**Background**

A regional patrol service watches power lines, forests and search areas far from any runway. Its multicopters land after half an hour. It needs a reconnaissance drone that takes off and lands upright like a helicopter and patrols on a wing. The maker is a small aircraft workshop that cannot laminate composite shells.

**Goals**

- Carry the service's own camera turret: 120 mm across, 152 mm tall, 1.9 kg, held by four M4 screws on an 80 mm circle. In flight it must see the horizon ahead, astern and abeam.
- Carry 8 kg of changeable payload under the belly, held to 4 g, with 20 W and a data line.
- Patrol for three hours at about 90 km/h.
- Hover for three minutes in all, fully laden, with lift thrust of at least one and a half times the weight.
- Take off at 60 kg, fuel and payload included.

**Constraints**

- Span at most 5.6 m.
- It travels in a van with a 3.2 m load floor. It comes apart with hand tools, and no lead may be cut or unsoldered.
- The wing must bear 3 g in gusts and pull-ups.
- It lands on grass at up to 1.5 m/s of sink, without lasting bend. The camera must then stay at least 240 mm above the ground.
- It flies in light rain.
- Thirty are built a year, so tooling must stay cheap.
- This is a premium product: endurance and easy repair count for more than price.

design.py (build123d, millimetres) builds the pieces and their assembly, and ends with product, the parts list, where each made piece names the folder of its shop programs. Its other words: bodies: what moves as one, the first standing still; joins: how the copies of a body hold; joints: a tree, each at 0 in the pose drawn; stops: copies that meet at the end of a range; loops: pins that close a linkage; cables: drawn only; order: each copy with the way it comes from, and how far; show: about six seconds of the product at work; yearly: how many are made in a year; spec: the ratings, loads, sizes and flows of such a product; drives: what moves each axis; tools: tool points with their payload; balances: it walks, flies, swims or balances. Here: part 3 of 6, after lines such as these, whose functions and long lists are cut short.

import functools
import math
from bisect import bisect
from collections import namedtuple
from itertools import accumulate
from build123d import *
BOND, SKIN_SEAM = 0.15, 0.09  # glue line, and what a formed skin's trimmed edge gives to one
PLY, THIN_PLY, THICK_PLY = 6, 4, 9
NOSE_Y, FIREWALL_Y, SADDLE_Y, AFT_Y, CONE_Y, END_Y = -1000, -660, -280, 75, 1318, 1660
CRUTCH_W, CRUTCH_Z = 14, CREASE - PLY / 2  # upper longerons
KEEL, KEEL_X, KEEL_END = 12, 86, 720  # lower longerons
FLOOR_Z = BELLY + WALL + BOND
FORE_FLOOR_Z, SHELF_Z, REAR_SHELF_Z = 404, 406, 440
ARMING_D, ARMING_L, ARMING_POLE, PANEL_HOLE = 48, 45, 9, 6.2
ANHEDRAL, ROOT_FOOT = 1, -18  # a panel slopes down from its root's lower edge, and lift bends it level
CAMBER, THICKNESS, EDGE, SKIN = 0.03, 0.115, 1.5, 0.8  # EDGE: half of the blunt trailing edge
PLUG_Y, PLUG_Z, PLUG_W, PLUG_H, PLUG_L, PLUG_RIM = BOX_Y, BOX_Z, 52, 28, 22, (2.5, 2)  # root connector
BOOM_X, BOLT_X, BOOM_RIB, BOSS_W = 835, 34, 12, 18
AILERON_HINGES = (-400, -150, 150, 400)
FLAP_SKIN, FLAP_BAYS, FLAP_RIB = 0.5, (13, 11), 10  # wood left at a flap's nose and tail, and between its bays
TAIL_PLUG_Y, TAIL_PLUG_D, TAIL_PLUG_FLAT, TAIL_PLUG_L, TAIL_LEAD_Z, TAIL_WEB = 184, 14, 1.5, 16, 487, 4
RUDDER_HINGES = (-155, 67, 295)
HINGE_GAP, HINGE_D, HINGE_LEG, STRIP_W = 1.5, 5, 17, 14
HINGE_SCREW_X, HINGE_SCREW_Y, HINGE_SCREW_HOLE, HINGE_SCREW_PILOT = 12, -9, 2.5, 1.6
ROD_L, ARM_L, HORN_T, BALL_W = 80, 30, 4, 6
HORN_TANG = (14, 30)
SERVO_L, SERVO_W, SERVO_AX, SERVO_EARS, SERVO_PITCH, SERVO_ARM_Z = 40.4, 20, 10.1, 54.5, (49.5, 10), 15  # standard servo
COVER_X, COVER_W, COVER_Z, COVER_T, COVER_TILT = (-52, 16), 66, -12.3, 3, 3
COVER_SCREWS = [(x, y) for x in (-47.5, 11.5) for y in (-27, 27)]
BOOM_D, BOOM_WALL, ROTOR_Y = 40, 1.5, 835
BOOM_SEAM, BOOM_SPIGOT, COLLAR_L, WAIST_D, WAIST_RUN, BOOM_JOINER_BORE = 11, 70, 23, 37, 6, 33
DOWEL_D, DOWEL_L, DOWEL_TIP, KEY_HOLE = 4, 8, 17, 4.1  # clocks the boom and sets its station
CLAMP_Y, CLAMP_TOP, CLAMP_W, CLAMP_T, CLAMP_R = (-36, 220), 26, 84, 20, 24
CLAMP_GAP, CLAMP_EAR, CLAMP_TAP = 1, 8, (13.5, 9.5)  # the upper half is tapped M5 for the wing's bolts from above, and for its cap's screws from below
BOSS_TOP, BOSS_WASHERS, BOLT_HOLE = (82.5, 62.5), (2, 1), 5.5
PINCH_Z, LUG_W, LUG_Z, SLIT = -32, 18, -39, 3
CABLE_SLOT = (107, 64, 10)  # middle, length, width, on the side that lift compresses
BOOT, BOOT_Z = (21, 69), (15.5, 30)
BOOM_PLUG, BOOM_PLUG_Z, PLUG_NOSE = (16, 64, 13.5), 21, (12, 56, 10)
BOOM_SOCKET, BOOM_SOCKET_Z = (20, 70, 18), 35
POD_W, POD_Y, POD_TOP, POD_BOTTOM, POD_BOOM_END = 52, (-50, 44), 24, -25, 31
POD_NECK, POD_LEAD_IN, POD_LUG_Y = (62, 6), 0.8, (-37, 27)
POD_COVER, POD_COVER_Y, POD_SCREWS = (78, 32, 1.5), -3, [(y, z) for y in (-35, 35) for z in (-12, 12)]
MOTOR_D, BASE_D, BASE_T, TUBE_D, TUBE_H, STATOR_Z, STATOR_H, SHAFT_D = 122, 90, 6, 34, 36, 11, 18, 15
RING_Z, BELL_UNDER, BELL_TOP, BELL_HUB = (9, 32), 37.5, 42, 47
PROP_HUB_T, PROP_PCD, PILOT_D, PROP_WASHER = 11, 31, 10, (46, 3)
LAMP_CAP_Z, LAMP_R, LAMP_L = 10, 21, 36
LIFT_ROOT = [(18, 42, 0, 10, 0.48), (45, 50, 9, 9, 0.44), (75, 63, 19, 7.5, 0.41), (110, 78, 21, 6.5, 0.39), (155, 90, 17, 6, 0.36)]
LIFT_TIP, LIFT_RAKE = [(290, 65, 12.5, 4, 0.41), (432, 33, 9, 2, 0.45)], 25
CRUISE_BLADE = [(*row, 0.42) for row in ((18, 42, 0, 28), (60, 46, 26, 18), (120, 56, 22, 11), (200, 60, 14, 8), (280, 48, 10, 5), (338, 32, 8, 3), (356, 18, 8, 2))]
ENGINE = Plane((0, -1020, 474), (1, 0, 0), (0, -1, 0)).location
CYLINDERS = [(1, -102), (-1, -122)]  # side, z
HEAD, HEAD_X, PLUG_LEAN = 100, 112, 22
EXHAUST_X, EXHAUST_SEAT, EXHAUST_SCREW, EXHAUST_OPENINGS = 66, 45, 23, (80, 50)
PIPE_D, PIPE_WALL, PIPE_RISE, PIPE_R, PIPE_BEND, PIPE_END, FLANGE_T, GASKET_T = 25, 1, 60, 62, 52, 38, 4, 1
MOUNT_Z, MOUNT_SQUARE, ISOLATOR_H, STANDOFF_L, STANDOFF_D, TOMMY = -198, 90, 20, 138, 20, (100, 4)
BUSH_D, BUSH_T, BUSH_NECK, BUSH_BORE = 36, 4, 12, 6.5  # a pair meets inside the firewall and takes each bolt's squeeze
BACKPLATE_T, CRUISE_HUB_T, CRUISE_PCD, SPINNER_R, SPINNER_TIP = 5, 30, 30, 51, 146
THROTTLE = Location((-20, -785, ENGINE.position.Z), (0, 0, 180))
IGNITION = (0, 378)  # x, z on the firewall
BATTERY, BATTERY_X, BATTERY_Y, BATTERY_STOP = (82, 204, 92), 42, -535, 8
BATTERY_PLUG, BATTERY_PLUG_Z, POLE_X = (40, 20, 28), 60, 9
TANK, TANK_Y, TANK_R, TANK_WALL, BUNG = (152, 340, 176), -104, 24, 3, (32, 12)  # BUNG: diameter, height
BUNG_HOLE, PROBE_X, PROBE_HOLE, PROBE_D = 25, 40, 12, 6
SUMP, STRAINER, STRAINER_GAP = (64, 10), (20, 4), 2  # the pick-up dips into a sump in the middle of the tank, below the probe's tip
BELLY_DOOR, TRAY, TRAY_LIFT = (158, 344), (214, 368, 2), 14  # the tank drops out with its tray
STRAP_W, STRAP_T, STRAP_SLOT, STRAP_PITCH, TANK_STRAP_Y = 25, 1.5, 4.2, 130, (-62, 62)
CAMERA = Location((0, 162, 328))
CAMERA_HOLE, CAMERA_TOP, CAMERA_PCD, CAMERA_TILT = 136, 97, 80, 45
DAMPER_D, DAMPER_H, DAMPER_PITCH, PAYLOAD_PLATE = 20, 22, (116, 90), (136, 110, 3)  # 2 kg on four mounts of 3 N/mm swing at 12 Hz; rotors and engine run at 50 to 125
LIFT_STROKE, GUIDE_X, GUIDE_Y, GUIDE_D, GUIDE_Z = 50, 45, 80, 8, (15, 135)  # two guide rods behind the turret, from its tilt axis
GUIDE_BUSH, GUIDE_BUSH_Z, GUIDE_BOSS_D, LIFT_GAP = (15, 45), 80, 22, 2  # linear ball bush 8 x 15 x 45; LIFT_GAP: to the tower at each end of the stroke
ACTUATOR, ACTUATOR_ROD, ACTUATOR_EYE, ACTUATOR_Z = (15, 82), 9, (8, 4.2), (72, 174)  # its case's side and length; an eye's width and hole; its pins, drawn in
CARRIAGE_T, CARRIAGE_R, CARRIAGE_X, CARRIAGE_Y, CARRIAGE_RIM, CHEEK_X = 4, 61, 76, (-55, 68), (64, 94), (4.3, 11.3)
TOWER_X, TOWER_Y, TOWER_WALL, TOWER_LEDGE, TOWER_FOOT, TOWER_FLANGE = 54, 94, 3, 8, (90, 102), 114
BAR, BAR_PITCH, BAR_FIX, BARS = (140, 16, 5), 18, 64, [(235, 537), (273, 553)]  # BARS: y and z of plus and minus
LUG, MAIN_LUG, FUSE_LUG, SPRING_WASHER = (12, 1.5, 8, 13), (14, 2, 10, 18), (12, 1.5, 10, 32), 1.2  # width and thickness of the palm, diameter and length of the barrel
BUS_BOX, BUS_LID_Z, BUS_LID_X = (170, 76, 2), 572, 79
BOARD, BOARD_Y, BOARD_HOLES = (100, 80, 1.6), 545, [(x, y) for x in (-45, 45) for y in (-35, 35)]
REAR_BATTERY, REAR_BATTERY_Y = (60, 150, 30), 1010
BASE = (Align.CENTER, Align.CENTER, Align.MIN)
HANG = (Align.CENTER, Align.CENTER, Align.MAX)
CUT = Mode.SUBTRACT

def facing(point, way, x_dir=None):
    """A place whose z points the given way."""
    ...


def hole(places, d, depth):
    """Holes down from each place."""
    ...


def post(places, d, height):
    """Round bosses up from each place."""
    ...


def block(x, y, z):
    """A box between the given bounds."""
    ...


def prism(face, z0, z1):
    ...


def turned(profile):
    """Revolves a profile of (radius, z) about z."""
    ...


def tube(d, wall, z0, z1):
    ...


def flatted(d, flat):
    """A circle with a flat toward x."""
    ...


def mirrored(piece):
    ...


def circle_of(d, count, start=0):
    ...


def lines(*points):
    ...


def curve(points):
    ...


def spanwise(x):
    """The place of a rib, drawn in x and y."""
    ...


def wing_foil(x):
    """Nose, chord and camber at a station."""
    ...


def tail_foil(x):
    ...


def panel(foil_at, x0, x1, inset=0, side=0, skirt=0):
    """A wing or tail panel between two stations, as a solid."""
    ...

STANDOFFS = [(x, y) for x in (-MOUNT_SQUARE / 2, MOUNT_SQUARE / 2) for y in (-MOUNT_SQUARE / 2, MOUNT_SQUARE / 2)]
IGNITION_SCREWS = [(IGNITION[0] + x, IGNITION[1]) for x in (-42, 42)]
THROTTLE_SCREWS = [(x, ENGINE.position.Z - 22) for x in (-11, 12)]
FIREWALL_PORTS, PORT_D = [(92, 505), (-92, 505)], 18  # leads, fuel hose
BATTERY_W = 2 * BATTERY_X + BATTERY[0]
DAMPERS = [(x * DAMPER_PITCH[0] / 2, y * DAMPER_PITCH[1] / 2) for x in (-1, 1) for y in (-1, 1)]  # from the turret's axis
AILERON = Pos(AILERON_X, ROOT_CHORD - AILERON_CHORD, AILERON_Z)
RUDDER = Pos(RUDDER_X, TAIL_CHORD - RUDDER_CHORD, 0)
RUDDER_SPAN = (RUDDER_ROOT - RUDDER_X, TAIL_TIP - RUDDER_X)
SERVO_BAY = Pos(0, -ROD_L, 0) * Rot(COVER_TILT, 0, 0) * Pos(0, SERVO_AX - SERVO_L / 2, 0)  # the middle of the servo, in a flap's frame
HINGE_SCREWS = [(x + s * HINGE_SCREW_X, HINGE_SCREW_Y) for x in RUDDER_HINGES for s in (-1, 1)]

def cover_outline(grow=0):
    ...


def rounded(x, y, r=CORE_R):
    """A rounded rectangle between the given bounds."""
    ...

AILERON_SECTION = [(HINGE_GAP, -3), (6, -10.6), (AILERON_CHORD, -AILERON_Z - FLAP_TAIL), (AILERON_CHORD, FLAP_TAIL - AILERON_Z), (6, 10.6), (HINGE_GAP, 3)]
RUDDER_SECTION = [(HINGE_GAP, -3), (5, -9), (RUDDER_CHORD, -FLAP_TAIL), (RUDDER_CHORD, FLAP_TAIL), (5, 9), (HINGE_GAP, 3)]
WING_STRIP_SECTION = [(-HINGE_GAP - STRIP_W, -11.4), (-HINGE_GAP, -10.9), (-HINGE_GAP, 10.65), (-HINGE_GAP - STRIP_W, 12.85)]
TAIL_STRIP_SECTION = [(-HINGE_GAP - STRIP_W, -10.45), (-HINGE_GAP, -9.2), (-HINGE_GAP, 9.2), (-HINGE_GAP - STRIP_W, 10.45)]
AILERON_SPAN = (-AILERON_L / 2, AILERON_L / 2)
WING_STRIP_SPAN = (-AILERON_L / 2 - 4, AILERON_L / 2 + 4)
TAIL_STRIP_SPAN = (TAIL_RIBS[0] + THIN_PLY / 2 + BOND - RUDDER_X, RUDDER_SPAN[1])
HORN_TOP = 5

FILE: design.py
AILERON_RIBS, RUDDER_RIBS = (*AILERON_HINGES, -275, 0, 275), (*RUDDER_HINGES, 0, 180)  # behind each hinge, at the horn, and between


def flap_bays(section, span, ribs):
    """What is routed out of a flap's frame."""
    edges = [span[0] + FLAP_RIB / 2, *sorted(ribs), span[1] - FLAP_RIB / 2]
    y0, y1 = FLAP_BAYS[0], section[2][0] - FLAP_BAYS[1]
    with BuildSketch() as bays:
        for x0, x1 in zip(edges, edges[1:]):
            if x1 - x0 > 4 * FLAP_RIB:
                with Locations(((x0 + x1) / 2, (y0 + y1) / 2)):
                    RectangleRounded(x1 - x0 - FLAP_RIB - 4, y1 - y0, 8)
    return bays.sketch


def horn_slot():
    with BuildSketch() as slot:
        with Locations((0, sum(HORN_TANG) / 2)):
            SlotOverall(HORN_TANG[1] - HORN_TANG[0] + HORN_T + BOND, HORN_T + BOND, rotation=90)
    return slot.sketch


def strip(section, span, hinges, ribs=(), screws=()):
    """A bevelled strip, drilled for its hinges; a flap has bays between its ribs, and a slot for its horn."""
    with BuildPart() as part:
        with BuildSketch(Plane.YZ.offset(span[0])):
            Polygon(*section, align=None)
        extrude(amount=span[1] - span[0], dir=(1, 0, 0))
        with Locations(*(facing((x, 0, 0), (0, 1, 0)) for x in hinges)):
            Cylinder(HINGE_D / 2 + 0.05, 2 * HINGE_LEG + 4, mode=CUT)
        if ribs:
            for opening in (flap_bays(section, span, ribs), horn_slot()):
                extrude(opening, 20, both=True, mode=CUT)
        if screws:
            hole([Pos(x, y, 15) for x, y in screws], HINGE_SCREW_PILOT, 30)
    return part.part


def make_aileron():
    return strip(AILERON_SECTION, AILERON_SPAN, AILERON_HINGES, AILERON_RIBS)


def make_ruddervator():
    return strip(RUDDER_SECTION, RUDDER_SPAN, RUDDER_HINGES, RUDDER_RIBS)


def flap_faces(section):
    """The places of a flap's lower and upper skin: on the trailing edge, with y along the face and z up."""
    places = []
    for side, (y0, z0), (y1, z1) in ((-1, section[1], section[2]), (1, section[4], section[3])):
        places.append(Pos(0, y1, z1) * Rot(math.degrees(math.atan2(z1 - z0, y1 - y0)), 0, 0) * Pos(0, 0, side * (0.1 + FLAP_SKIN / 2)))
    return places


def flap_skin(section, span, slotted):
    """The horn passes through the lower one."""
    with BuildPart() as sheet:
        with BuildSketch():
            with Locations((span[0], 0)):
                Rectangle(span[1] - span[0], round(math.dist(section[1], section[2])), align=(Align.MIN, Align.MAX))
            if slotted:
                with Locations((0, sum(HORN_TANG) / 2 - section[2][0] - 1)):
                    SlotOverall(HORN_TANG[1] - HORN_TANG[0] + HORN_T + 5, HORN_T + 1, rotation=90, mode=CUT)
        extrude(amount=FLAP_SKIN / 2, both=True)
    return sheet.part


def make_lower_aileron_skin():
    return flap_skin(AILERON_SECTION, AILERON_SPAN, True)


def make_upper_aileron_skin():
    return flap_skin(AILERON_SECTION, AILERON_SPAN, False)


def make_lower_ruddervator_skin():
    return flap_skin(RUDDER_SECTION, RUDDER_SPAN, True)


def make_upper_ruddervator_skin():
    return flap_skin(RUDDER_SECTION, RUDDER_SPAN, False)


def make_wing_hinge_spar():
    return strip(WING_STRIP_SECTION, WING_STRIP_SPAN, AILERON_HINGES)


def make_tail_hinge_spar():
    return strip(TAIL_STRIP_SECTION, TAIL_STRIP_SPAN, RUDDER_HINGES, screws=HINGE_SCREWS)


def make_horn():
    y0, y1 = HORN_TANG
    with BuildPart() as horn:
        with BuildSketch() as outline:
            Polygon((y0, HORN_TOP - BOND), (y0, -13), (-5, 3 - ARM_L), (-4, -5 - ARM_L), (5, -5 - ARM_L), (y1, -15), (y1, HORN_TOP - BOND), align=None)
            fillet(outline.vertices().filter_by(lambda v: v.Y < 0), 3.5)
            with Locations((0, -ARM_L)):
                Circle(1.5, mode=CUT)
        extrude(amount=HORN_T / 2, both=True)
    return horn.part


EAR_SCREWS = [(y * SERVO_PITCH[0] / 2, z * SERVO_PITCH[1] / 2) for y in (-1, 1) for z in (-1, 1)]


def servo_lugs(z0):
    """Two lugs for the ears of a servo that lies on its side."""
    add([block((-SERVO_ARM_Z - 9, -SERVO_ARM_Z), y, (z0, SERVO_W / 2 - 1)) for y in ((-29, -SERVO_L / 2 - 0.4), (SERVO_L / 2 + 0.4, 29))])
    hole([facing((-SERVO_ARM_Z, y, z), (1, 0, 0)) for y, z in EAR_SCREWS], 2.3, 9)


def make_servo_cover():
    with BuildPart() as cover:
        add(prism(cover_outline(), COVER_Z - COVER_T, COVER_Z))
        servo_lugs(COVER_Z)
        with BuildSketch(Plane.XY.offset(COVER_Z)):
            SlotOverall(54, HORN_T + 2, rotation=90)  # for the arm, on either side of the aircraft
        extrude(amount=-COVER_T, mode=CUT)
        hole([Pos(x, y, COVER_Z) for x, y in COVER_SCREWS], 3.2, COVER_T)
    return cover.part


def servo_frame(foil_at, flap):
    """Bonded onto the lower skin, round the servo's window."""
    bay, x = flap * SERVO_BAY, flap.position.X
    with BuildPart() as part:
        add(bay * prism(cover_outline(7), -30, -3))
        add(panel(foil_at, x - 90, x + 60, SKIN + BOND), mode=Mode.INTERSECT)
        add(bay * prism(cover_outline(0.5), -31, COVER_Z), mode=CUT)
        add(bay * block((COVER_X[0] + 8.5, COVER_X[1] - 8.5), (-29.6, 29.6), (-20, 0)), mode=CUT)
        hole([bay * Pos(x, y, 0) for x, y in COVER_SCREWS], 2.3, 20)
    return part.part


def make_left_wing_servo_frame():
    return servo_frame(wing_foil, AILERON)


def make_right_wing_servo_frame():
    return mirrored(make_left_wing_servo_frame())


def make_left_tail_servo_frame():
    return servo_frame(tail_foil, RUDDER)


def make_right_tail_servo_frame():
    return mirrored(make_left_tail_servo_frame())


THROTTLE_BAY = THROTTLE * Pos(0, SERVO_AX - SERVO_L / 2 - ROD_L, 0)


def make_throttle_mount():
    wall = THROTTLE_BAY.position.Y - FIREWALL_Y
    with BuildPart() as mount:
        add(block((-40, 6), (wall, wall + 4), (-29, SERVO_W / 2 - 1)))
        add(block((-SERVO_ARM_Z - 9, -SERVO_ARM_Z), (wall, 29), (-18, -SERVO_W / 2 - 0.4)))
        add(block((-SERVO_ARM_Z - 9, -SERVO_ARM_Z), (wall, -28), (-18, SERVO_W / 2 - 1)))
        servo_lugs(-18)
        hole([THROTTLE_BAY.inverse() * facing((x, FIREWALL_Y - 4, z), (0, -1, 0)) for x, z in THROTTLE_SCREWS], 3.8, 4)
    return mount.part


# ---------------------------------------------------------------- booms and lift units
BOOM_END, BOOM_SEAMS = ROTOR_Y + POD_BOOM_END, (CLAMP_Y[0] - BOOM_SEAM, CLAMP_Y[1] + BOOM_SEAM)
BOOM_BORE, SPIGOT_R = BOOM_D + 0.1, BOOM_D / 2 - BOOM_WALL - 0.1
ALONG_BOOM = facing((0, 0, 0), (0, 1, 0), (0, 0, 1))  # z aft, x up


def make_front_boom():
    return tube(BOOM_D, BOOM_WALL, -BOOM_END, BOOM_SEAMS[0])


def make_rear_boom():
    return tube(BOOM_D, BOOM_WALL, BOOM_SEAMS[1], BOOM_END)


def boom_joiner_end(k):
    """The joiner's profile from its front (0) or rear end to its waist."""
    rows = [(SPIGOT_R - 0.8, BOOM_SPIGOT), (SPIGOT_R, BOOM_SPIGOT - 0.8), (SPIGOT_R, 0), (BOOM_D / 2, 0), (BOOM_D / 2, -COLLAR_L), (WAIST_D / 2, -COLLAR_L - WAIST_RUN)]
    return [(r, BOOM_SEAMS[k] + (2 * k - 1) * out) for r, out in rows]


def make_boom_joiner():
    front, rear = boom_joiner_end(0), boom_joiner_end(1)
    with BuildPart() as joiner:
        turned([(BOOM_JOINER_BORE / 2, front[0][1]), *front, *rear[::-1], (BOOM_JOINER_BORE / 2, rear[0][1])])
        with BuildSketch(Plane.YZ), Locations((0, CABLE_SLOT[0])):  # the leads come down from the wing in one row
            SlotOverall(*CABLE_SLOT[1:], rotation=90)
        extrude(amount=BOOM_D, mode=CUT)
        hole([facing((BOOM_D, 0, y), (1, 0, 0)) for y in CLAMP_Y], KEY_HOLE, BOOM_D)
    return joiner.part


def make_cable_boot():
    """Straddles the boom, lines its slot and carries its plug."""
    middle, length, width = CABLE_SLOT
    with BuildPart() as boot:
        with BuildSketch(Plane.XY.offset(BOOT_Z[0])), Locations((0, middle)):
            RectangleRounded(*BOOT, 3)
        extrude(amount=BOOT_Z[1] - BOOT_Z[0])
        hole([facing((0, middle + length, 0), (0, 1, 0))], WAIST_D + 2 * BOND, 2 * length)
        with BuildSketch(Plane.XY.offset(BOOT_Z[0])), Locations((0, middle)):
            SlotOverall(length - 2 * BOND, width - 2 * BOND, rotation=90)
        extrude(amount=BOOM_PLUG_Z - BOOT_Z[0])
        with BuildSketch(Plane.XY.offset(BOOT_Z[0])), Locations((0, middle)):
            SlotOverall(length - 2.5, width - 2.5, rotation=90)
        extrude(amount=BOOM_PLUG_Z - BOOT_Z[0], mode=CUT)
        with Locations((0, middle, BOOM_PLUG_Z)):
            Box(BOOM_PLUG[0] + 2 * BOND, BOOM_PLUG[1] + 2 * BOND, BOOM_PLUG[2], align=BASE, mode=CUT)
    return boot.part

def clamp_outline(side):
    """The upper half (1) or the cap (-1)."""
    with BuildSketch() as outline:
        Circle(CLAMP_R)
        with Locations((0, (CLAMP_TOP - CLAMP_EAR) / 2)):
            Rectangle(CLAMP_W, CLAMP_TOP + CLAMP_EAR)
        fillet(outline.vertices().filter_by(lambda v: 1 < abs(v.X) < CLAMP_R), 7)
        fillet(outline.vertices().filter_by(lambda v: abs(v.X) > CLAMP_W / 2 - 1), 2)
        Circle(BOOM_BORE / 2, mode=CUT)
        with Locations((0, side * (CLAMP_GAP / 2 + 50))):
            Rectangle(100, 100, mode=Mode.INTERSECT)
    return outline.face()


DOWEL = Rot(0, 0, ANHEDRAL) * facing((0, DOWEL_TIP, 0), (0, 1, 0))  # in a clamp's frame
CLAMP_BOLTS, CLAMP_SCREWS = ([facing((x, y, 0), (0, y, 0)) for x in (-BOLT_X, BOLT_X)] for y in (CLAMP_TOP, -CLAMP_EAR))


def clamp_half(side):
    with BuildPart() as half:
        extrude(clamp_outline(side), CLAMP_T / 2, both=True)
        hole(CLAMP_BOLTS, 4.2 if side > 0 else BOLT_HOLE, CLAMP_TOP + CLAMP_EAR)
        if side > 0:
            hole(CLAMP_BOLTS, 5, CLAMP_TAP[0])
            hole(CLAMP_SCREWS, 5, CLAMP_EAR + CLAMP_GAP / 2 + CLAMP_TAP[1])
            hole([DOWEL * Pos(0, 0, CLAMP_TOP)], DOWEL_D, CLAMP_TOP)
    return half.part


def make_boom_clamp():
    return clamp_half(1)


def make_clamp_cap():
    return clamp_half(-1)


POD_CHAMFER, POD_LUG_L, MOTOR_Z = 6, 14, POD_TOP + POD_NECK[1]
POD_SIDES = [facing((s * POD_W / 2, POD_COVER_Y, 0), (s, 0, 0), (0, 1, 0)) for s in (1, -1)]
PINCHES = [facing((LUG_W / 2, y, PINCH_Z), (1, 0, 0)) for y in POD_LUG_Y]
LAMP_SEAT = facing((0, POD_Y[1], 0), (0, 1, 0))


def pod_lugs():
    """The pod's outline from the side, below its shoulder."""
    with BuildSketch() as outline:
        with Locations((sum(POD_Y) / 2, (POD_TOP + POD_BOTTOM) / 2)):
            Rectangle(POD_Y[1] - POD_Y[0], POD_TOP - POD_BOTTOM)
        with Locations(*((y, LUG_Z) for y in POD_LUG_Y)):
            Rectangle(POD_LUG_L, 20, align=(Align.CENTER, Align.MIN))
        fillet(outline.vertices().filter_by(lambda v: v.Y < 0 and POD_Y[0] < v.X < POD_Y[1]), 4.2)
    return outline.face()


def make_pod():
    """The lift unit's fixed part: the clamp with the controller's covers, the lamp's socket and the motor's base."""
    with BuildPart() as base:
        turned([(0, 0), (BASE_D / 2 - 5, 0), (BASE_D / 2, 5), (BASE_D / 2, BASE_T), (20, BASE_T), (20, STATOR_Z), (TUBE_D / 2, STATOR_Z), (TUBE_D / 2, TUBE_H), (0, TUBE_H)])
        hole([Pos(0, 0, TUBE_H)], SHAFT_D + 0.1, TUBE_H - 1)
    with BuildPart() as cover:
        with BuildSketch():
            RectangleRounded(*POD_COVER[:2], 5)
        extrude(amount=POD_COVER[2])
        with Locations(*((y, z, POD_COVER[2]) for y, z in POD_SCREWS)):
            add(make_button_screw(3, POD_COVER[2]))
    with BuildPart() as pod:
        add(block((-POD_W / 2, POD_W / 2), POD_Y, (POD_BOTTOM, POD_TOP)))
        chamfer(pod.edges().filter_by(Axis.Y).group_by(Axis.Z)[0], POD_CHAMFER)
        extrude(Plane.YZ * pod_lugs(), LUG_W / 2, both=True)
        hole([facing((0, POD_BOOM_END, 0), (0, 1, 0))], BOOM_BORE, POD_BOOM_END - POD_Y[0])
        with Locations(facing((0, POD_Y[0], 0), (0, 1, 0))):
            Cone(BOOM_BORE / 2 + POD_LEAD_IN, BOOM_BORE / 2, POD_LEAD_IN, align=BASE, mode=CUT)
        with Locations((0, 0, 1 - BOOM_D / 2)):
            Box(SLIT, 200, -LUG_Z, align=HANG, mode=CUT)
        hole(PINCHES, 4, LUG_W)
        hole(PINCHES, 4.5, LUG_W / 2)
        post([Pos(0, 0, POD_TOP)], *POD_NECK)
        post([LAMP_SEAT], 2 * LAMP_R + 1, LAMP_CAP_Z)
        add([Pos(0, 0, MOTOR_Z) * base.part, *(side * cover.part for side in POD_SIDES)])
    return pod.part


def make_lamp_cap():
    with BuildPart() as cap:
        with BuildSketch(Plane.XZ):
            with BuildLine():
                EllipticalCenterArc((0, 8), LAMP_R, LAMP_L - 8, start_angle=0, arc_size=90)
                Polyline((0, LAMP_L), (0, 0), (LAMP_R, 0), (LAMP_R, 8))
            make_face()
        revolve(axis=Axis.Z)
    return cap.part


SHAFT_TOP, RING_R, BELL_SILL, SPOKE_W = BELL_HUB + PROP_HUB_T + 9, 56, 35, 9
BELL_PROFILE = [(0, 2), (SHAFT_D / 2, 2), (SHAFT_D / 2, TUBE_H + 0.1), (10, TUBE_H + 0.1), (10, BELL_UNDER), (RING_R, BELL_UNDER), (RING_R, RING_Z[0]), (MOTOR_D / 2, RING_Z[0]),
                (MOTOR_D / 2, BELL_TOP - 3), (MOTOR_D / 2 - 3, BELL_TOP), (27, BELL_TOP), (22, BELL_HUB), (PILOT_D / 2 - 0.02, BELL_HUB), (PILOT_D / 2 - 0.02, SHAFT_TOP - 1),
                (PILOT_D / 2 - 1, SHAFT_TOP), (0, SHAFT_TOP)]
PROP_SCREWS = circle_of(PROP_PCD, 4, 45)


def bell_windows():
    with BuildSketch() as windows:
        Circle(MOTOR_D / 2 + 10)
        Circle(29, mode=CUT)
        with PolarLocations(0, 3):
            Rectangle(2 * MOTOR_D, SPOKE_W, mode=CUT)
        fillet(windows.vertices(), 4.5)
    return windows.sketch


def make_motor_bell():
    """The lift unit's moving part, with its magnets and its shaft."""
    with BuildPart() as bell:
        turned(BELL_PROFILE)
        extrude(Plane.XY.offset(BELL_SILL) * bell_windows(), 20, dir=(0, 0, 1), mode=CUT)
        hole([Pos(x, y, BELL_HUB) for x, y in PROP_SCREWS], 4, BELL_HUB - BELL_UNDER)
    return bell.part


def make_rotor_washer():
    with BuildPart() as washer:
        with BuildSketch():
            Circle(PROP_WASHER[0] / 2)
            Circle(PILOT_D / 2 + 0.2, mode=CUT)
            with Locations(*PROP_SCREWS):
                Circle(2.25, mode=CUT)
        extrude(amount=PROP_WASHER[1])
    return washer.part


# ---------------------------------------------------------------- engine installation, tank and electrics
STANDOFF_PROFILE = [(STANDOFF_D / 2, 0), (STANDOFF_D / 2, 22), (7, 34), (7, STANDOFF_L - 34), (STANDOFF_D / 2, STANDOFF_L - 22), (STANDOFF_D / 2, STANDOFF_L)]
STANDOFF_TAP = 20


def make_standoff():
    with BuildPart() as standoff:
        turned([(0, 0), *STANDOFF_PROFILE, (0, STANDOFF_L)])
        hole([Pos(0, 0, STANDOFF_L), Rot(180, 0, 0)], 6, STANDOFF_TAP + 4)
        hole([facing((STANDOFF_D / 2, 0, TOMMY[0]), (1, 0, 0))], TOMMY[1], STANDOFF_D)  # for a bar that holds it while its bolt is tightened
    return standoff.part


BUSH_PROFILE = [(BUSH_NECK / 2 - 0.5, -THICK_PLY / 2), (BUSH_NECK / 2, 0.5 - THICK_PLY / 2), (BUSH_NECK / 2, 0), (BUSH_D / 2, 0), (BUSH_D / 2, BUSH_T)]


def make_firewall_bush():
    with BuildPart() as bush:
        turned([(BUSH_BORE / 2, -THICK_PLY / 2), *BUSH_PROFILE, (BUSH_BORE / 2, BUSH_T)])
    return bush.part


def make_exhaust_pipe():
    with BuildPart() as pipe:
        with BuildLine(Plane.XZ) as path:
            rise = Line((0, 0), (0, PIPE_RISE))
            bend = JernArc(rise @ 1, rise % 1, PIPE_R, -PIPE_BEND)
            add(Edge.make_line(bend @ 1, bend @ 1 + bend % 1 * PIPE_END))
        with BuildSketch():
            Circle(PIPE_D / 2)
            Circle(PIPE_D / 2 - PIPE_WALL, mode=CUT)
        sweep(path=path.line)
    return pipe.part


def port_plate(bore, thickness):
    with BuildPart() as plate:
        with BuildSketch():
            RectangleRounded(36, 2 * EXHAUST_SCREW + 14, 8)
            Circle(bore / 2, mode=CUT)
            with Locations((0, -EXHAUST_SCREW), (0, EXHAUST_SCREW)):
                Circle(2.75, mode=CUT)
        extrude(amount=thickness)
    return plate.part


def make_exhaust_flange():
    return port_plate(PIPE_D + 0.2, FLANGE_T)


def make_exhaust_gasket():
    return port_plate(PIPE_D - 2 * PIPE_WALL, GASKET_T)


def tank_body(inset=0):
    with BuildPart() as body:
        with Locations((0, 0, TANK[2] / 2)):
            Box(*(size - 2 * inset for size in TANK))
        fillet(body.edges(), TANK_R - inset)
        for place, (d, height) in ((Pos(0, 0, TANK[2] - 10), (BUNG[0] + 14, BUNG[1])), (Pos(0, 0, 10) * Rot(180, 0, 0), SUMP)):  # neck and sump
            post([place], d - 2 * inset, height + 10 - inset)
            for end, radius in ((-2, 2 + inset), (-1, 6.5 - inset)):  # their roots and rims
                fillet(body.edges().filter_by(lambda edge: edge.is_closed).sort_by(Axis(place))[end], radius)
    return body.part


def make_fuel_tank():
    with BuildPart() as tank:
        add(tank_body())
        add(tank_body(TANK_WALL), mode=CUT)
        hole([Pos(0, 0, TANK[2] + BUNG[1])], BUNG_HOLE, TANK_WALL + 1)
        hole([Pos(PROBE_X, 0, TANK[2])], PROBE_HOLE, TANK_WALL + 1)
    return tank.part


CAMERA_SCREWS = circle_of(CAMERA_PCD, 4, 45)


def make_payload_plate():
    with BuildPart() as plate:
        with BuildSketch():
            RectangleRounded(*PAYLOAD_PLATE[:2], DAMPER_D / 2)
            Circle(30, mode=CUT)
            with Locations(*CAMERA_SCREWS, *DAMPERS):
                Circle(2.25, mode=CUT)
        extrude(amount=PAYLOAD_PLATE[2])
    return plate.part


CARRIAGE_Z, GUIDES = CAMERA_TOP - DAMPER_H, [(s * GUIDE_X, GUIDE_Y) for s in (1, -1)]  # in the turret's frame
LIFT_PINS = [facing((CHEEK_X[1], GUIDE_Y, z), (1, 0, 0)) for z in ACTUATOR_Z]
LEDGE_Z = GUIDE_BUSH_Z + GUIDE_BUSH[1] + LIFT_GAP


def cheeks_at(y, z, x=CHEEK_X):
    """A wall on each side of the actuator."""
    add([block(bounds, y, z) for bounds in (x, (-x[1], -x[0]))])


def make_turret_carriage():
    """Open in front, it reaches round the turret from two ball bushes. The dampers stand on it, and the actuator's rod is pinned between its cheeks."""
    front, rear = CARRIAGE_Y
    with BuildPart() as carriage:
        add(prism(rounded((-CARRIAGE_X, CARRIAGE_X), CARRIAGE_Y, 6), *CARRIAGE_RIM))
        inside = rounded((CARRIAGE_T - CARRIAGE_X, CARRIAGE_X - CARRIAGE_T), (front - 10, rear - CARRIAGE_T), 3)
        add([prism(inside, CARRIAGE_RIM[0], CARRIAGE_Z - CARRIAGE_T), prism(inside, CARRIAGE_Z, CARRIAGE_RIM[1])], mode=CUT)
        hole([Pos(0, 0, CARRIAGE_Z)], 2 * CARRIAGE_R, CARRIAGE_T)
        hole([Pos(x, y, CARRIAGE_Z) for x, y in DAMPERS], 4.5, CARRIAGE_T)
        cheeks_at((rear - CARRIAGE_T, GUIDE_Y), (GUIDE_BUSH_Z, GUIDE_BUSH_Z + GUIDE_BUSH[1] - 15), (GUIDE_X - 7, GUIDE_X + 7))
        post([Pos(x, y, GUIDE_BUSH_Z) for x, y in GUIDES], GUIDE_BOSS_D, GUIDE_BUSH[1])
        hole([Pos(x, y, LEDGE_Z) for x, y in GUIDES], GUIDE_BUSH[0] + BOND, LEDGE_Z - GUIDE_BUSH_Z)
        cheeks_at((rear, GUIDE_Y + 7), (ACTUATOR_Z[0] - 6, ACTUATOR_Z[0] + 8))
        hole(LIFT_PINS[:1], ACTUATOR_EYE[1], 2 * CHEEK_X[1])
    return carriage.part


def make_lift_tower():
    """Bonded between the lower longerons and onto the shelf, it holds both ends of the guide rods, and the actuator's case in its mast."""
    floor, shelf, top = FLOOR_Z - CAMERA.position.Z, SHELF_Z + THIN_PLY + BOND - CAMERA.position.Z, ACTUATOR_Z[1] + 7
    keel, back_, front, mast = KEEL_X - KEEL / 2 - BOND, TOWER_Y + TOWER_WALL, GUIDE_Y - 9, CHEEK_X[1] - TOWER_WALL
    with BuildPart() as tower:
        add(block((-keel, keel), TOWER_FOOT, (floor, floor + KEEL)))
        add(block((-TOWER_X, TOWER_X), (TOWER_Y, back_), (floor, LEDGE_Z + TOWER_LEDGE)))
        hole([facing((s * TOWER_X / 2, back_, (floor + KEEL + shelf) / 2), (0, 1, 0)) for s in (1, -1)], 36, TOWER_WALL)
        cheeks_at((front, TOWER_Y), (floor, GUIDE_BUSH_Z - LIFT_STROKE - LIFT_GAP), (GUIDE_X - 8, TOWER_X))
        cheeks_at((front, TOWER_Y), (LEDGE_Z, LEDGE_Z + TOWER_LEDGE), (mast, TOWER_X))
        add(block((-TOWER_X, TOWER_X), (back_, TOWER_FLANGE), (shelf, shelf + TOWER_WALL)))
        cheeks_at((back_, TOWER_FLANGE - 4), (shelf, LEDGE_Z + TOWER_LEDGE), (GUIDE_X, GUIDE_X + TOWER_WALL))
        cheeks_at((front, back_), (LEDGE_Z, top), (mast, CHEEK_X[1]))
        add(block((-mast, mast), (TOWER_Y, back_), (LEDGE_Z, top)))
        add(block((-mast, mast), (GUIDE_Y + ACTUATOR[0] / 2 + BOND, TOWER_Y), (LEDGE_Z, LEDGE_Z + TOWER_LEDGE)))  # a pad for the case
        cheeks_at((front, TOWER_Y), (ACTUATOR_Z[1] - 5, top))
        hole([Pos(x, y, GUIDE_Z[1]) for x, y in GUIDES], GUIDE_D + BOND, GUIDE_Z[1] - GUIDE_Z[0])
        hole(LIFT_PINS[1:], ACTUATOR_EYE[1], 2 * CHEEK_X[1])
    return tower.part


BAR_TAPS = [((k - 3) * BAR_PITCH, 0) for k in range(7)]  # the middle one feeds the power module, and the pair beside it takes the two packs' leads
FUSE_TAPS, MAIN_TAPS, WING_TAPS = BAR_TAPS[3:4], BAR_TAPS[2:5:2], BAR_TAPS[:2] + BAR_TAPS[5:]


def make_bus_bar():
    with BuildPart() as bar:
        with BuildSketch():
            RectangleRounded(*BAR[:2], 3)
            with Locations(*BAR_TAPS):
                Circle(2.5, mode=CUT)
            with Locations((-BAR_FIX, 0), (BAR_FIX, 0)):
                Circle(2, mode=CUT)
        extrude(amount=BAR[2])
    return bar.part


BUS_Y = (BARS[0][0] + BARS[1][0]) / 2
BUS_LID_SCREWS = [(-BUS_LID_X, BUS_Y), (BUS_LID_X, BUS_Y)]


def make_bus_bridge():
    z0, (y0, y1), wall = CRUTCH_Z + PLY + 0.1, (BUS_Y - BUS_BOX[1] / 2, BUS_Y + BUS_BOX[1] / 2), BUS_BOX[2]
    with BuildPart() as bridge:
        add(block((-BUS_LID_X, BUS_LID_X), (y0, y1), (z0, BUS_LID_Z)))
        add(block((wall - BUS_LID_X, BUS_LID_X - wall), (y0, y1 - wall), (z0, BUS_LID_Z)), mode=CUT)  # open in front, for the cables
        add(block((-126, 126), (y0, y1), (z0, z0 + 3)))
        post([Pos(x, y, z0) for x, y in BUS_LID_SCREWS], 10, BUS_LID_Z - z0)
        hole([Pos(x, y, BUS_LID_Z) for x, y in BUS_LID_SCREWS], 2.8, 13)
        for y, z in BARS:
            add(block((-BAR[0] / 2, BAR[0] / 2), (y - 8, y + 8), (z - 14 if z < z0 + 14 else z0, z)))
            hole([Pos(x, y, z) for x in (-BAR_FIX, BAR_FIX)], 2.8, 13)
            hole([Pos(x, y, z) for x, _ in BAR_TAPS], 8, 6)
    return bridge.part


def make_bus_lid():
    with BuildPart() as lid:
        with BuildSketch(Plane.XY.offset(BUS_LID_Z)):
            with Locations((0, BUS_Y)):
                RectangleRounded(*BUS_BOX[:2], 4)
            with Locations(*BUS_LID_SCREWS):
                Circle(1.9, mode=CUT)
        extrude(amount=BUS_BOX[2])
    return lid.part


def make_power_board():
    with BuildPart() as board:
        with BuildSketch():
            Rectangle(*BOARD[:2])
            with Locations(*BOARD_HOLES):
                Circle(1.6, mode=CUT)
        extrude(amount=BOARD[2])
    return board.part


# ---------------------------------------------------------------- bought units
def blade(rows, hand):
    """A twisted blade along x; hand 1 pulls toward +z when it turns anticlockwise."""
    def section(radius, chord, angle, thickness, ahead):
        share = [(k / 6) ** 2 for k in range(7)]
        half = lambda s: thickness * (1.3 * math.sqrt(s) * (1 - s) + 0.04 * s)
        arch = lambda s: 0.16 * chord * s * (1 - s) * (radius > 58)
        upper, lower = ([Vector(hand * chord * (ahead - s), arch(s) + side * half(s)) for s in share] for side in (1, -1))
        return spanwise(radius) * Rot(0, 0, hand * angle) * Wire([curve(upper), *lines(upper[-1], lower[-1]), curve(lower)])

    return Solid.make_loft([section(*row) for row in rows])


def propeller(one, hub_d, hub_t, screws, screw_d):
    """Two blades on a hub."""
    with BuildPart() as part:
        with Locations((0, 0, hub_t / 2)):
            with PolarLocations(0, 2):
                add(one)
            Cylinder(hub_d / 2, hub_t)
        hole([Pos(0, 0, hub_t + 1)], PILOT_D, hub_t + 2)
        hole([Pos(x, y, hub_t + 1) for x, y in screws], screw_d, hub_t + 2)
    return part.part


def lift_rotor(hand):
    radius, chord, _, _, ahead = LIFT_TIP[-1]
    rake = math.radians(LIFT_RAKE)
    with BuildPart() as one:
        add(blade(LIFT_ROOT, hand))
        add(blade(LIFT_ROOT[-1:] + LIFT_TIP, hand))
        split(bisect_by=Plane((radius - 1, hand * chord * (ahead - 1), 0), z_dir=(math.cos(rake), hand * math.sin(rake), 0)), keep=Keep.BOTTOM)
    return propeller(one.part, 56, PROP_HUB_T, PROP_SCREWS, 4.3)


def make_anticlockwise_rotor():
    return lift_rotor(1)


def make_clockwise_rotor():
    return lift_rotor(-1)


CRUISE_SCREWS = circle_of(CRUISE_PCD, 6)


def make_cruise_propeller():
    return propeller(blade(CRUISE_BLADE, 1), 58, CRUISE_HUB_T, CRUISE_SCREWS, 5.3)


def make_motor_stator():
    z = STATOR_Z
    with BuildPart() as stator:
        with BuildSketch(Plane.XY.offset(z)):
            Circle(42)
            Circle(38, mode=CUT)
            Circle(21)
            with PolarLocations(0, 3):
                Rectangle(78, 6)
            Circle(TUBE_D / 2 + 0.03, mode=CUT)
            with PolarLocations(54, 36):  # the teeth's shoes
                Rectangle(2, 8)
        with Locations((0, 0, z + STATOR_H / 2)), PolarLocations(47.3, 36):  # coils
            Box(11.6, 6.4, STATOR_H + 7)
        extrude(amount=STATOR_H)
    return stator.part


def grommet(d, bore, length):
    r = d / 2
    with BuildPart() as part:
        turned([(bore / 2, -length), (r - 1, -length), (r, 1 - length), (r, 0), (r + 1.3, 0), (r + 1.3, 1.5), (bore / 2, 1.5)])
    return part.part


def make_firewall_grommet():
    return grommet(PORT_D, 12, 13)


def make_boom_plug():
    with BuildPart() as plug:
        Box(*BOOM_PLUG, align=BASE)
        with Locations((0, 0, BOOM_PLUG[2])):
            Box(*PLUG_NOSE, align=BASE)
        chamfer(plug.edges().group_by(Axis.Z)[-1], 2)
    return plug.part


def make_boom_socket():
    with BuildPart() as socket_:
        Box(*BOOM_SOCKET, align=BASE)
        fillet(socket_.edges().filter_by(Axis.Z), 2)
        Box(PLUG_NOSE[0] + 0.6, PLUG_NOSE[1] + 0.6, PLUG_NOSE[2], align=BASE, mode=CUT)
    return socket_.part


def plug_seat(side, z):
    """Where a spark plug sits; it leans aft."""
    return facing((side * (HEAD_X + 19), 0, z - 6), (side, 0, 0), (0, 0, -side)) * Rot(0, side * PLUG_LEAN, 0)


FUEL_INLET = facing((-27, 10, MOUNT_Z - 17), (-1, 0, 0))


def make_engine():
    with BuildPart() as engine:
        turned([(0, MOUNT_Z + 8), (36, MOUNT_Z + 8), (42, -170), (42, -66), (27, -44), (19, -44), (19, -19), (10.1, -19), (10.1, -160), (0, -160)])  # crankcase
        with Locations((0, 0, -31)), PolarLocations(24, 12):  # the alternator's coils
            Box(11.5, 7.5, 18)
        with BuildSketch(Plane.XY.offset(MOUNT_Z)):
            RectangleRounded(MOUNT_SQUARE + 22, MOUNT_SQUARE + 22, 11)
        extrude(amount=8)
        post([Pos(x, y, MOUNT_Z) for x, y in STANDOFFS], 16, 20)
        hole([Pos(x, y, MOUNT_Z + 20) for x, y in STANDOFFS], 6, 20)
        for side, z in CYLINDERS:
            barrel = facing((0, 0, z), (side, 0, 0), (0, 0, 1))
            with Locations(barrel):
                with Locations((0, 0, 30)):
                    Box(62, 66, 18, align=BASE)
                    Cylinder(30, HEAD_X - 28, align=BASE)
            for k in range(8):  # cooling fins
                with BuildSketch(Plane(barrel).offset(HEAD_X - 1.5 - 8.5 * (7 - k))):
                    RectangleRounded(HEAD - 2 * max(3 - k, 0), HEAD - 2 * max(3 - k, 0), 20)
                extrude(amount=3)
            for k in range(-3, 4):  # fins of the head
                with Locations(barrel * Pos(0, 13 * k, HEAD_X)):
                    Box(HEAD - 8 - 2 * k * k, 3.5, 17 - abs(k), align=BASE)
            post([barrel * Pos(x, y, HEAD_X) for x in (-27, 27) for y in (-32.5, 32.5)], 9, 10)  # head bolts
            post([plug_seat(side, z) * Pos(0, 0, -24)], 24, 24)
            hole([plug_seat(side, z) * Pos(0, 0, 15)], 24, 15)
            hole([plug_seat(side, z)], 10, 12)
            with Locations((side * EXHAUST_X, EXHAUST_SEAT, z)):  # exhaust port
                Box(34, 23, 2 * EXHAUST_SCREW + 14, align=(Align.CENTER, Align.MAX, Align.CENTER))
                Box(38, 10, 2 * EXHAUST_SCREW + 18, align=(Align.CENTER, Align.MIN, Align.CENTER), mode=CUT)
            port = facing((side * EXHAUST_X, EXHAUST_SEAT, z), (0, 1, 0), (1, 0, 0))
            hole([port], PIPE_D - 3, 20)
            hole([port * Pos(0, y, 0) for y in (-EXHAUST_SCREW, EXHAUST_SCREW)], 5, 12)
        add(block((-17, 17), (-21, 21), (MOUNT_Z - 52, MOUNT_Z)))  # reed block and carburettor
        post([facing((0, 0, MOUNT_Z - 52), (0, 0, -1))], 30, 12)
        post([FUEL_INLET * Pos(0, 0, -10)], 3.6, 10)
        hole([facing((0, 0, MOUNT_Z - 64), (0, 0, -1))], 20, 10)
        hole([ENGINE.inverse() * THROTTLE * facing((0, 0, 0), (1, 0, 0))], 6.1, 34)
    return engine.part


NOSE_NUT = 108  # end of the spinner's stud


def make_crankshaft():
    with BuildPart() as shaft:
        turned([(0, -158), (10, -158), (10, -18), (31, -18), (31, -41), (34, -41), (34, -15), (25, -15), (25, 0), (PILOT_D / 2 - 0.02, 0), (PILOT_D / 2 - 0.02, NOSE_NUT), (0, NOSE_NUT)])
        hole([Pos(x, y, 0) for x, y in CRUISE_SCREWS], 5, 16)
        hole([Pos(0, 0, NOSE_NUT)], 5, 16)
    return shaft.part


def lever(hub_d):
    """An arm along x, with a tapped hole for a ball."""
    with BuildSketch() as outline:
        Polygon((0, -4.5), (ARM_L, -3.5), (ARM_L, 3.5), (0, 4.5), align=None)
        Circle(hub_d / 2)
        with Locations((ARM_L, 0)):
            Circle(4)
            Circle(1.5, mode=CUT)
    return outline.sketch


def make_throttle_spindle():
    with BuildPart() as spindle:
        extrude(lever(11), HORN_T / 2, both=True)
        Cylinder(3, 32, align=HANG)
    return spindle.part


def make_spark_plug():
    with BuildPart() as plug:
        turned([(0, -9), (5, -9), (5, 0), (9, 0), (9, 8), (7, 9), (7, 14), (10, 15), (10, 38), (8.5, 40), (8.5, 54), (0, 54)])
        post([facing((0, 0, 52), (0, -1, 0))], 13, 12)
        with Locations((0, 0, 52)):
            Sphere(9.5)
    return plug.part


def make_spinner_backplate():
    with BuildPart() as plate:
        turned([(PILOT_D / 2, 0), (SPINNER_R, 0), (SPINNER_R, 3), (SPINNER_R - 1.7, 3), (SPINNER_R - 1.7, BACKPLATE_T), (PILOT_D / 2, BACKPLATE_T)])
        hole([Pos(x, y, BACKPLATE_T) for x, y in CRUISE_SCREWS], 5.3, BACKPLATE_T)
    return plate.part


def make_propeller_washer():
    with BuildPart() as washer:
        add(tube(46, 17.9, 0, 4))
        hole([Pos(x, y, 4) for x, y in CRUISE_SCREWS], 5.3, 4)
    return washer.part


SPINNER_SEAT = 133


def make_spinner_cone():
    outer = [(SPINNER_R, 3), (49.5, 30), (43, 66), (31, 103), (17, 132), (5, SPINNER_TIP)]
    inner = [(SPINNER_R - 1.5, 3), (48, 30), (41.5, 66), (29.3, 103), (22, 118)]
    with BuildPart() as cone:
        with BuildSketch(Plane.XZ):
            with BuildLine():
                Spline(*outer)
                Spline(*inner)
                Line(outer[0], inner[0])
                Polyline(outer[-1], (5, SPINNER_SEAT), (2.7, SPINNER_SEAT), (2.7, 118), inner[-1])
            make_face()
        revolve(axis=Axis.Z)
        with BuildSketch(Plane.YZ):  # openings for the blades
            with Locations((0, 8)):
                RectangleRounded(58, 62, 12)
        extrude(amount=SPINNER_R + 5, both=True, mode=CUT)
    return cone.part


def make_isolator():
    with BuildPart() as mount:
        turned([(0, -18), (3, -18), (3, 0), (12.5, 0), (12.5, ISOLATOR_H), (3, ISOLATOR_H), (3, ISOLATOR_H + 18), (0, ISOLATOR_H + 18)])
    return mount.part


def make_damper():
    with BuildPart() as mount:
        Cylinder(DAMPER_D / 2, DAMPER_H, align=BASE)
        hole([Pos(0, 0, DAMPER_H), Rot(180, 0, 0)], 4, 6)
    return mount.part


def make_guide_rod():
    with BuildPart() as rod:
        Cylinder(GUIDE_D / 2, GUIDE_Z[1] - GUIDE_Z[0], align=BASE)
        chamfer(rod.edges().filter_by(GeomType.CIRCLE), 0.5)
    return rod.part


def make_guide_bush():
    d, length = GUIDE_BUSH
    with BuildPart() as bush:
        Cylinder(d / 2, length, align=BASE)
        chamfer(bush.edges().filter_by(GeomType.CIRCLE), 0.3)
        hole([Pos(0, 0, length)], GUIDE_D + 0.04, length)
    return bush.part


ACTUATOR_FOOT, ACTUATOR_NUT = ACTUATOR_Z[1] - 6 - ACTUATOR[1], (12, 6)
NUT_Z = ACTUATOR_FOOT + 4 + LIFT_STROKE


def actuator_eye(z, reach):
    """Across x, on a tongue that reaches so far up or down."""
    with BuildSketch(Plane.YZ) as outline, Locations((0, z)):
        Circle(ACTUATOR_ROD / 2)
        with Locations((0, reach / 2)):
            Rectangle(ACTUATOR_ROD, abs(reach))
        Circle(ACTUATOR_EYE[1] / 2, mode=CUT)
    extrude(outline.sketch, ACTUATOR_EYE[0] / 2, both=True)


def make_lift_actuator():
    side, length = ACTUATOR
    with BuildPart() as unit:
        with BuildSketch(Plane.XY.offset(ACTUATOR_FOOT)):
            RectangleRounded(side, side, 2)
        extrude(amount=length)
        actuator_eye(ACTUATOR_Z[1], -6)
        hole([Pos(0, 0, NUT_Z + ACTUATOR_NUT[1] + 0.05)], ACTUATOR_NUT[0] + 0.2, LIFT_STROKE + ACTUATOR_NUT[1] + 0.1)
        hole([Pos(0, 0, NUT_Z)], ACTUATOR_ROD + 0.2, length)
    return unit.part


def make_lift_actuator_rod():
    foot = ACTUATOR_Z[0] + 10
    with BuildPart() as rod:
        post([Pos(0, 0, foot)], ACTUATOR_ROD, NUT_Z - foot)
        post([Pos(0, 0, NUT_Z)], *ACTUATOR_NUT)
        actuator_eye(ACTUATOR_Z[0], 10)
    return rod.part


def case(length, width, height, radius=4):
    with BuildPart() as part:
        Box(length, width, height, align=BASE)
        fillet(part.edges().filter_by(Axis.Z), radius)
        chamfer(part.edges().group_by(Axis.Z)[-1], 1)
    return part.part


def make_ignition_box():
    with BuildPart() as box:
        add(case(70, 48, 26))
        with BuildSketch():
            RectangleRounded(94, 20, 5)
            with Locations(*((x - IGNITION[0], 0) for x, _ in IGNITION_SCREWS)):
                Circle(1.9, mode=CUT)
        extrude(amount=4)
    return box.part


BATTERY_SOCKET = facing((0, BATTERY[1] / 2, BATTERY_PLUG_Z), (0, 1, 0), (1, 0, 0))


def make_lift_battery():
    with BuildPart() as pack:
        add(case(*BATTERY))
        with Locations(*(BATTERY_SOCKET * Pos(x, 0) for x in (-POLE_X, POLE_X))):
            Cylinder(6, 16, align=HANG, mode=CUT)
    return pack.part


def make_battery_plug():
    with BuildPart() as plug:
        add(case(*BATTERY_PLUG))
        post([Pos(x, 0, -14) for x in (-POLE_X, POLE_X)], 12.04, 14)
    return plug.part


def make_avionics_battery():
    return case(*REAR_BATTERY)


def make_autopilot():
    with BuildPart() as unit:
        add(case(70, 100, 20))
        with Locations((0, 0, 20)):
            Box(40, 40, 14, align=BASE)
            with Locations((0, -32.5), (0, 32.5)), GridLocations(20, 11, 3, 2):  # sockets
                Box(14, 6, 5, align=HANG, mode=CUT)
    return unit.part


def make_radio():
    with BuildPart() as unit:
        add(case(96, 58, 22))
        post([Pos(36, 0, 22)], 10, 80)  # stub antenna
    return unit.part


def make_charge_regulator():
    with BuildPart() as unit:
        add(case(90, 36, 24))
        with Locations((0, 0, 24)), GridLocations(1, 6, 1, 5):  # cooling fins
            Box(64, 3, 8, align=HANG, mode=CUT)
    return unit.part


def make_power_module():
    return case(60, 28, 14)


def make_compass():
    return case(32, 32, 10)


def make_payload_socket():
    """M12 A-coded, under its cap."""
    with BuildPart() as socket_:
        turned([(0, -14), (7.5, -14), (7.5, -2.5), (8.5, -2.5), (8.5, 0), (6, 0), (6, 12), (0, 12)])
    return socket_.part


def make_satellite_antenna():
    with BuildPart() as unit:
        Cylinder(30, 18, align=BASE)
        fillet(unit.edges().sort_by(Axis.Z)[-1], 8)
    return unit.part


def strap(width, height, shoulder=1, floor=THIN_PLY, heel=0):
    """Round a load, whose upper edges have the radius shoulder, and under its floor."""
    with BuildPart() as part:
        with BuildSketch(Plane.XZ):
            for grow, mode in ((STRAP_T, Mode.ADD), (0, CUT)):
                with BuildSketch(mode=mode) as loop:
                    with Locations((0, (height - floor) / 2)):
                        Rectangle(width + 2 * grow, height + floor + 2 * grow)
                    fillet(loop.vertices().group_by(Axis.Y)[-1], shoulder + grow)
                    if heel:
                        fillet(loop.vertices().group_by(Axis.Y)[0], heel + grow)
        extrude(amount=STRAP_W / 2, both=True)
    return part.part


def make_battery_strap():
    return strap(BATTERY_W, BATTERY[2], floor=PLY)


def make_tank_strap():
    return strap(TANK[0], TANK[2], TANK_R, TRAY_LIFT - STRAP_SLOT, TANK_R)


def make_avionics_strap():
    return strap(REAR_BATTERY[0], REAR_BATTERY[2])


DIP_L = BUNG[1] + TANK[2] + SUMP[1] - TANK_WALL - STRAINER_GAP


def make_tank_bung():
    r, height = STRAINER[0] / 2, STRAINER[1]
    with BuildPart() as bung:
        turned([(0, 4), (BUNG[0] / 2, 4), (BUNG[0] / 2, 0), (BUNG_HOLE / 2, 0), (BUNG_HOLE / 2, -12), (3, -12), (3, height - DIP_L), (r, height - DIP_L), (r, -DIP_L), (0, -DIP_L)])
        post([facing((0, y, 2), (-1, 0, 0)) for y in (-7, 7)] + [facing((0, 0, 2), (0, -1, 0))], 3.6, 24)  # fill, vent and feed
    return bung.part


def make_level_probe():
    with BuildPart() as probe:
        turned([(0, 9.5), (12, 9.5), (12, 1.5), (PROBE_D / 2, 1.5), (PROBE_D / 2, 10 - TANK[2]), (0, 10 - TANK[2])])
    return probe.part


def make_probe_grommet():
    """The probe squeezes it into the tank's hole."""
    return grommet(PROBE_HOLE, PROBE_D - 1, 8)


def bulkhead_fitting(mouth):
    """Its bore is open up to the height mouth."""
    with BuildPart() as fitting:
        turned([(0, -16), (1.8, -16), (1.8, -8), (3, -8), (3, 0), (7.5, 0), (7.5, 3), (4, 4), (4, 8), (5.5, 8), (5.5, 13), (0, 13)])
        hole([Pos(0, 0, mouth)], 2.4, mouth + 16)
    return fitting.part


def make_fuel_fitting():
    return bulkhead_fitting(4)


def make_vent_fitting():
    return bulkhead_fitting(13)


ARMING_POLES = [(x, y) for x in (-ARMING_POLE, ARMING_POLE) for y in (-ARMING_POLE, ARMING_POLE)]


def make_arming_socket():
    r = ARMING_D / 2 - 0.1
    with BuildPart() as socket_:
        turned([(0, -ARMING_L), (r, -ARMING_L), (r, 0), (r + 4, 0), (r + 4, 3), (0, 3)])
        hole([Pos(x, y, 3) for x, y in ARMING_POLES], 12, 18)
    return socket_.part


def make_arming_plug():
    """Two fused links, one for each pack, under a grip."""
    with BuildPart() as plug:
        turned([(0, 0), (22, 0), (22, 10), (17, 12), (17, 18), (20, 20), (20, 22), (0, 22)])
        post([Pos(x, y, -16) for x, y in ARMING_POLES], 12.04, 16)
    return plug.part


def make_kill_switch():
    with BuildPart() as switch:
        add(block((-6.5, 6.5), (-4, 4), (-12, 0)))
        turned([(0, 0), (3, 0), (3, 8), (1.4, 8), (1.6, 17), (0, 17.7)])
    return switch.part

def make_root_plug():
    with BuildPart() as half:
        Box(PLUG_W, PLUG_H, PLUG_L, align=HANG)
        with GridLocations(14, 13, 3, 2):
            Cylinder(3, 8, align=HANG, mode=CUT)
    return half.part


def make_root_socket():
    with BuildPart() as half:
        Box(PLUG_W + 2 * PLUG_RIM[0], PLUG_H + 2 * PLUG_RIM[0], PLUG_RIM[1], align=HANG)
        Box(PLUG_W, PLUG_H, 8, align=HANG, mode=CUT)
        add(make_root_plug())
    return half.part


def make_pitot():
    with BuildPart() as probe:
        turned([(0, -39), (3.05, -39), (3.05, 0.3), (9, 0.3), (9, 2), (3, 9), (3, 66), (1, 70), (1, 40), (0, 40)])
    return probe.part


def make_tail_connector():
    with BuildPart() as half:
        add(prism(flatted(TAIL_PLUG_D - 2 * BOND, TAIL_PLUG_FLAT), -TAIL_PLUG_L, 0))
        with PolarLocations(3.5, 3):
            Cylinder(1, 6, align=HANG, mode=CUT)
    return half.part


def lug(width, thickness, barrel_d, barrel_l):
    with BuildPart() as part:
        with BuildSketch():
            with Locations((0, -4)):
                SlotOverall(width + 8, width, rotation=90)
            Circle(2.65, mode=CUT)
        extrude(amount=thickness)
        post([facing((0, -11, barrel_d / 2), (0, -1, 0))], barrel_d, barrel_l)
    return part.part


def make_cable_lug():
    return lug(*LUG)


def make_main_lug():
    return lug(*MAIN_LUG)


def make_tap_fuse():
    return lug(*FUSE_LUG)


def make_camera_base():
    with BuildPart() as base:
        turned([(15.1, 68), (55, 68), (55, CAMERA_TOP), (0, CAMERA_TOP), (0, 88), (15.1, 88)])
        hole([Pos(x, y, CAMERA_TOP) for x, y in CAMERA_SCREWS], 4, 9)
    return base.part


def make_camera_yoke():
    with BuildPart() as yoke:
        turned([(0, 67), (60, 67), (60, 0), (50, -24), (0, -24)])
        Box(87, 130, 115, mode=CUT)
        with BuildSketch(Plane.YZ):
            with Locations((0, -30)):
                Rectangle(130, 60)
            Circle(24, mode=CUT)
        extrude(amount=70, both=True, mode=CUT)
        post([Pos(0, 0, 67)], 30, 20)
        Cylinder(8.1, 104, rotation=(0, 90, 0), mode=CUT)
    return yoke.part


def make_camera_ball():
    with BuildPart() as ball:
        Sphere(55, rotation=(0, 90, 0))
        Box(86, 100, 120, mode=Mode.INTERSECT)
        Cylinder(8, 102, rotation=(0, 90, 0))
        hole([facing((-10, -50, 0), (0, -1, 0))], 22, 3)  # zoom lens
        hole([facing((12, -50, 0), (0, -1, 0))], 16, 3)  # thermal lens
    return ball.part


def make_servo_case():
    middle = SERVO_AX - SERVO_L / 2
    with BuildPart() as servo:
        with Locations((middle, 0, 10)):
            Box(SERVO_L, SERVO_W, 36.7, align=HANG)
        fillet(servo.edges().filter_by(Axis.Z), 1)
        with BuildSketch():
            with Locations((middle, 0)):
                RectangleRounded(SERVO_EARS, SERVO_W, 1.6)
                with Locations(*EAR_SCREWS):
                    Circle(1.6, mode=CUT)
        extrude(amount=2.5)
        post([Pos(0, 0, 10)], 13, 1.6)
        hole([Pos(0, 0, 11.6)], 6, 6)
    return servo.part
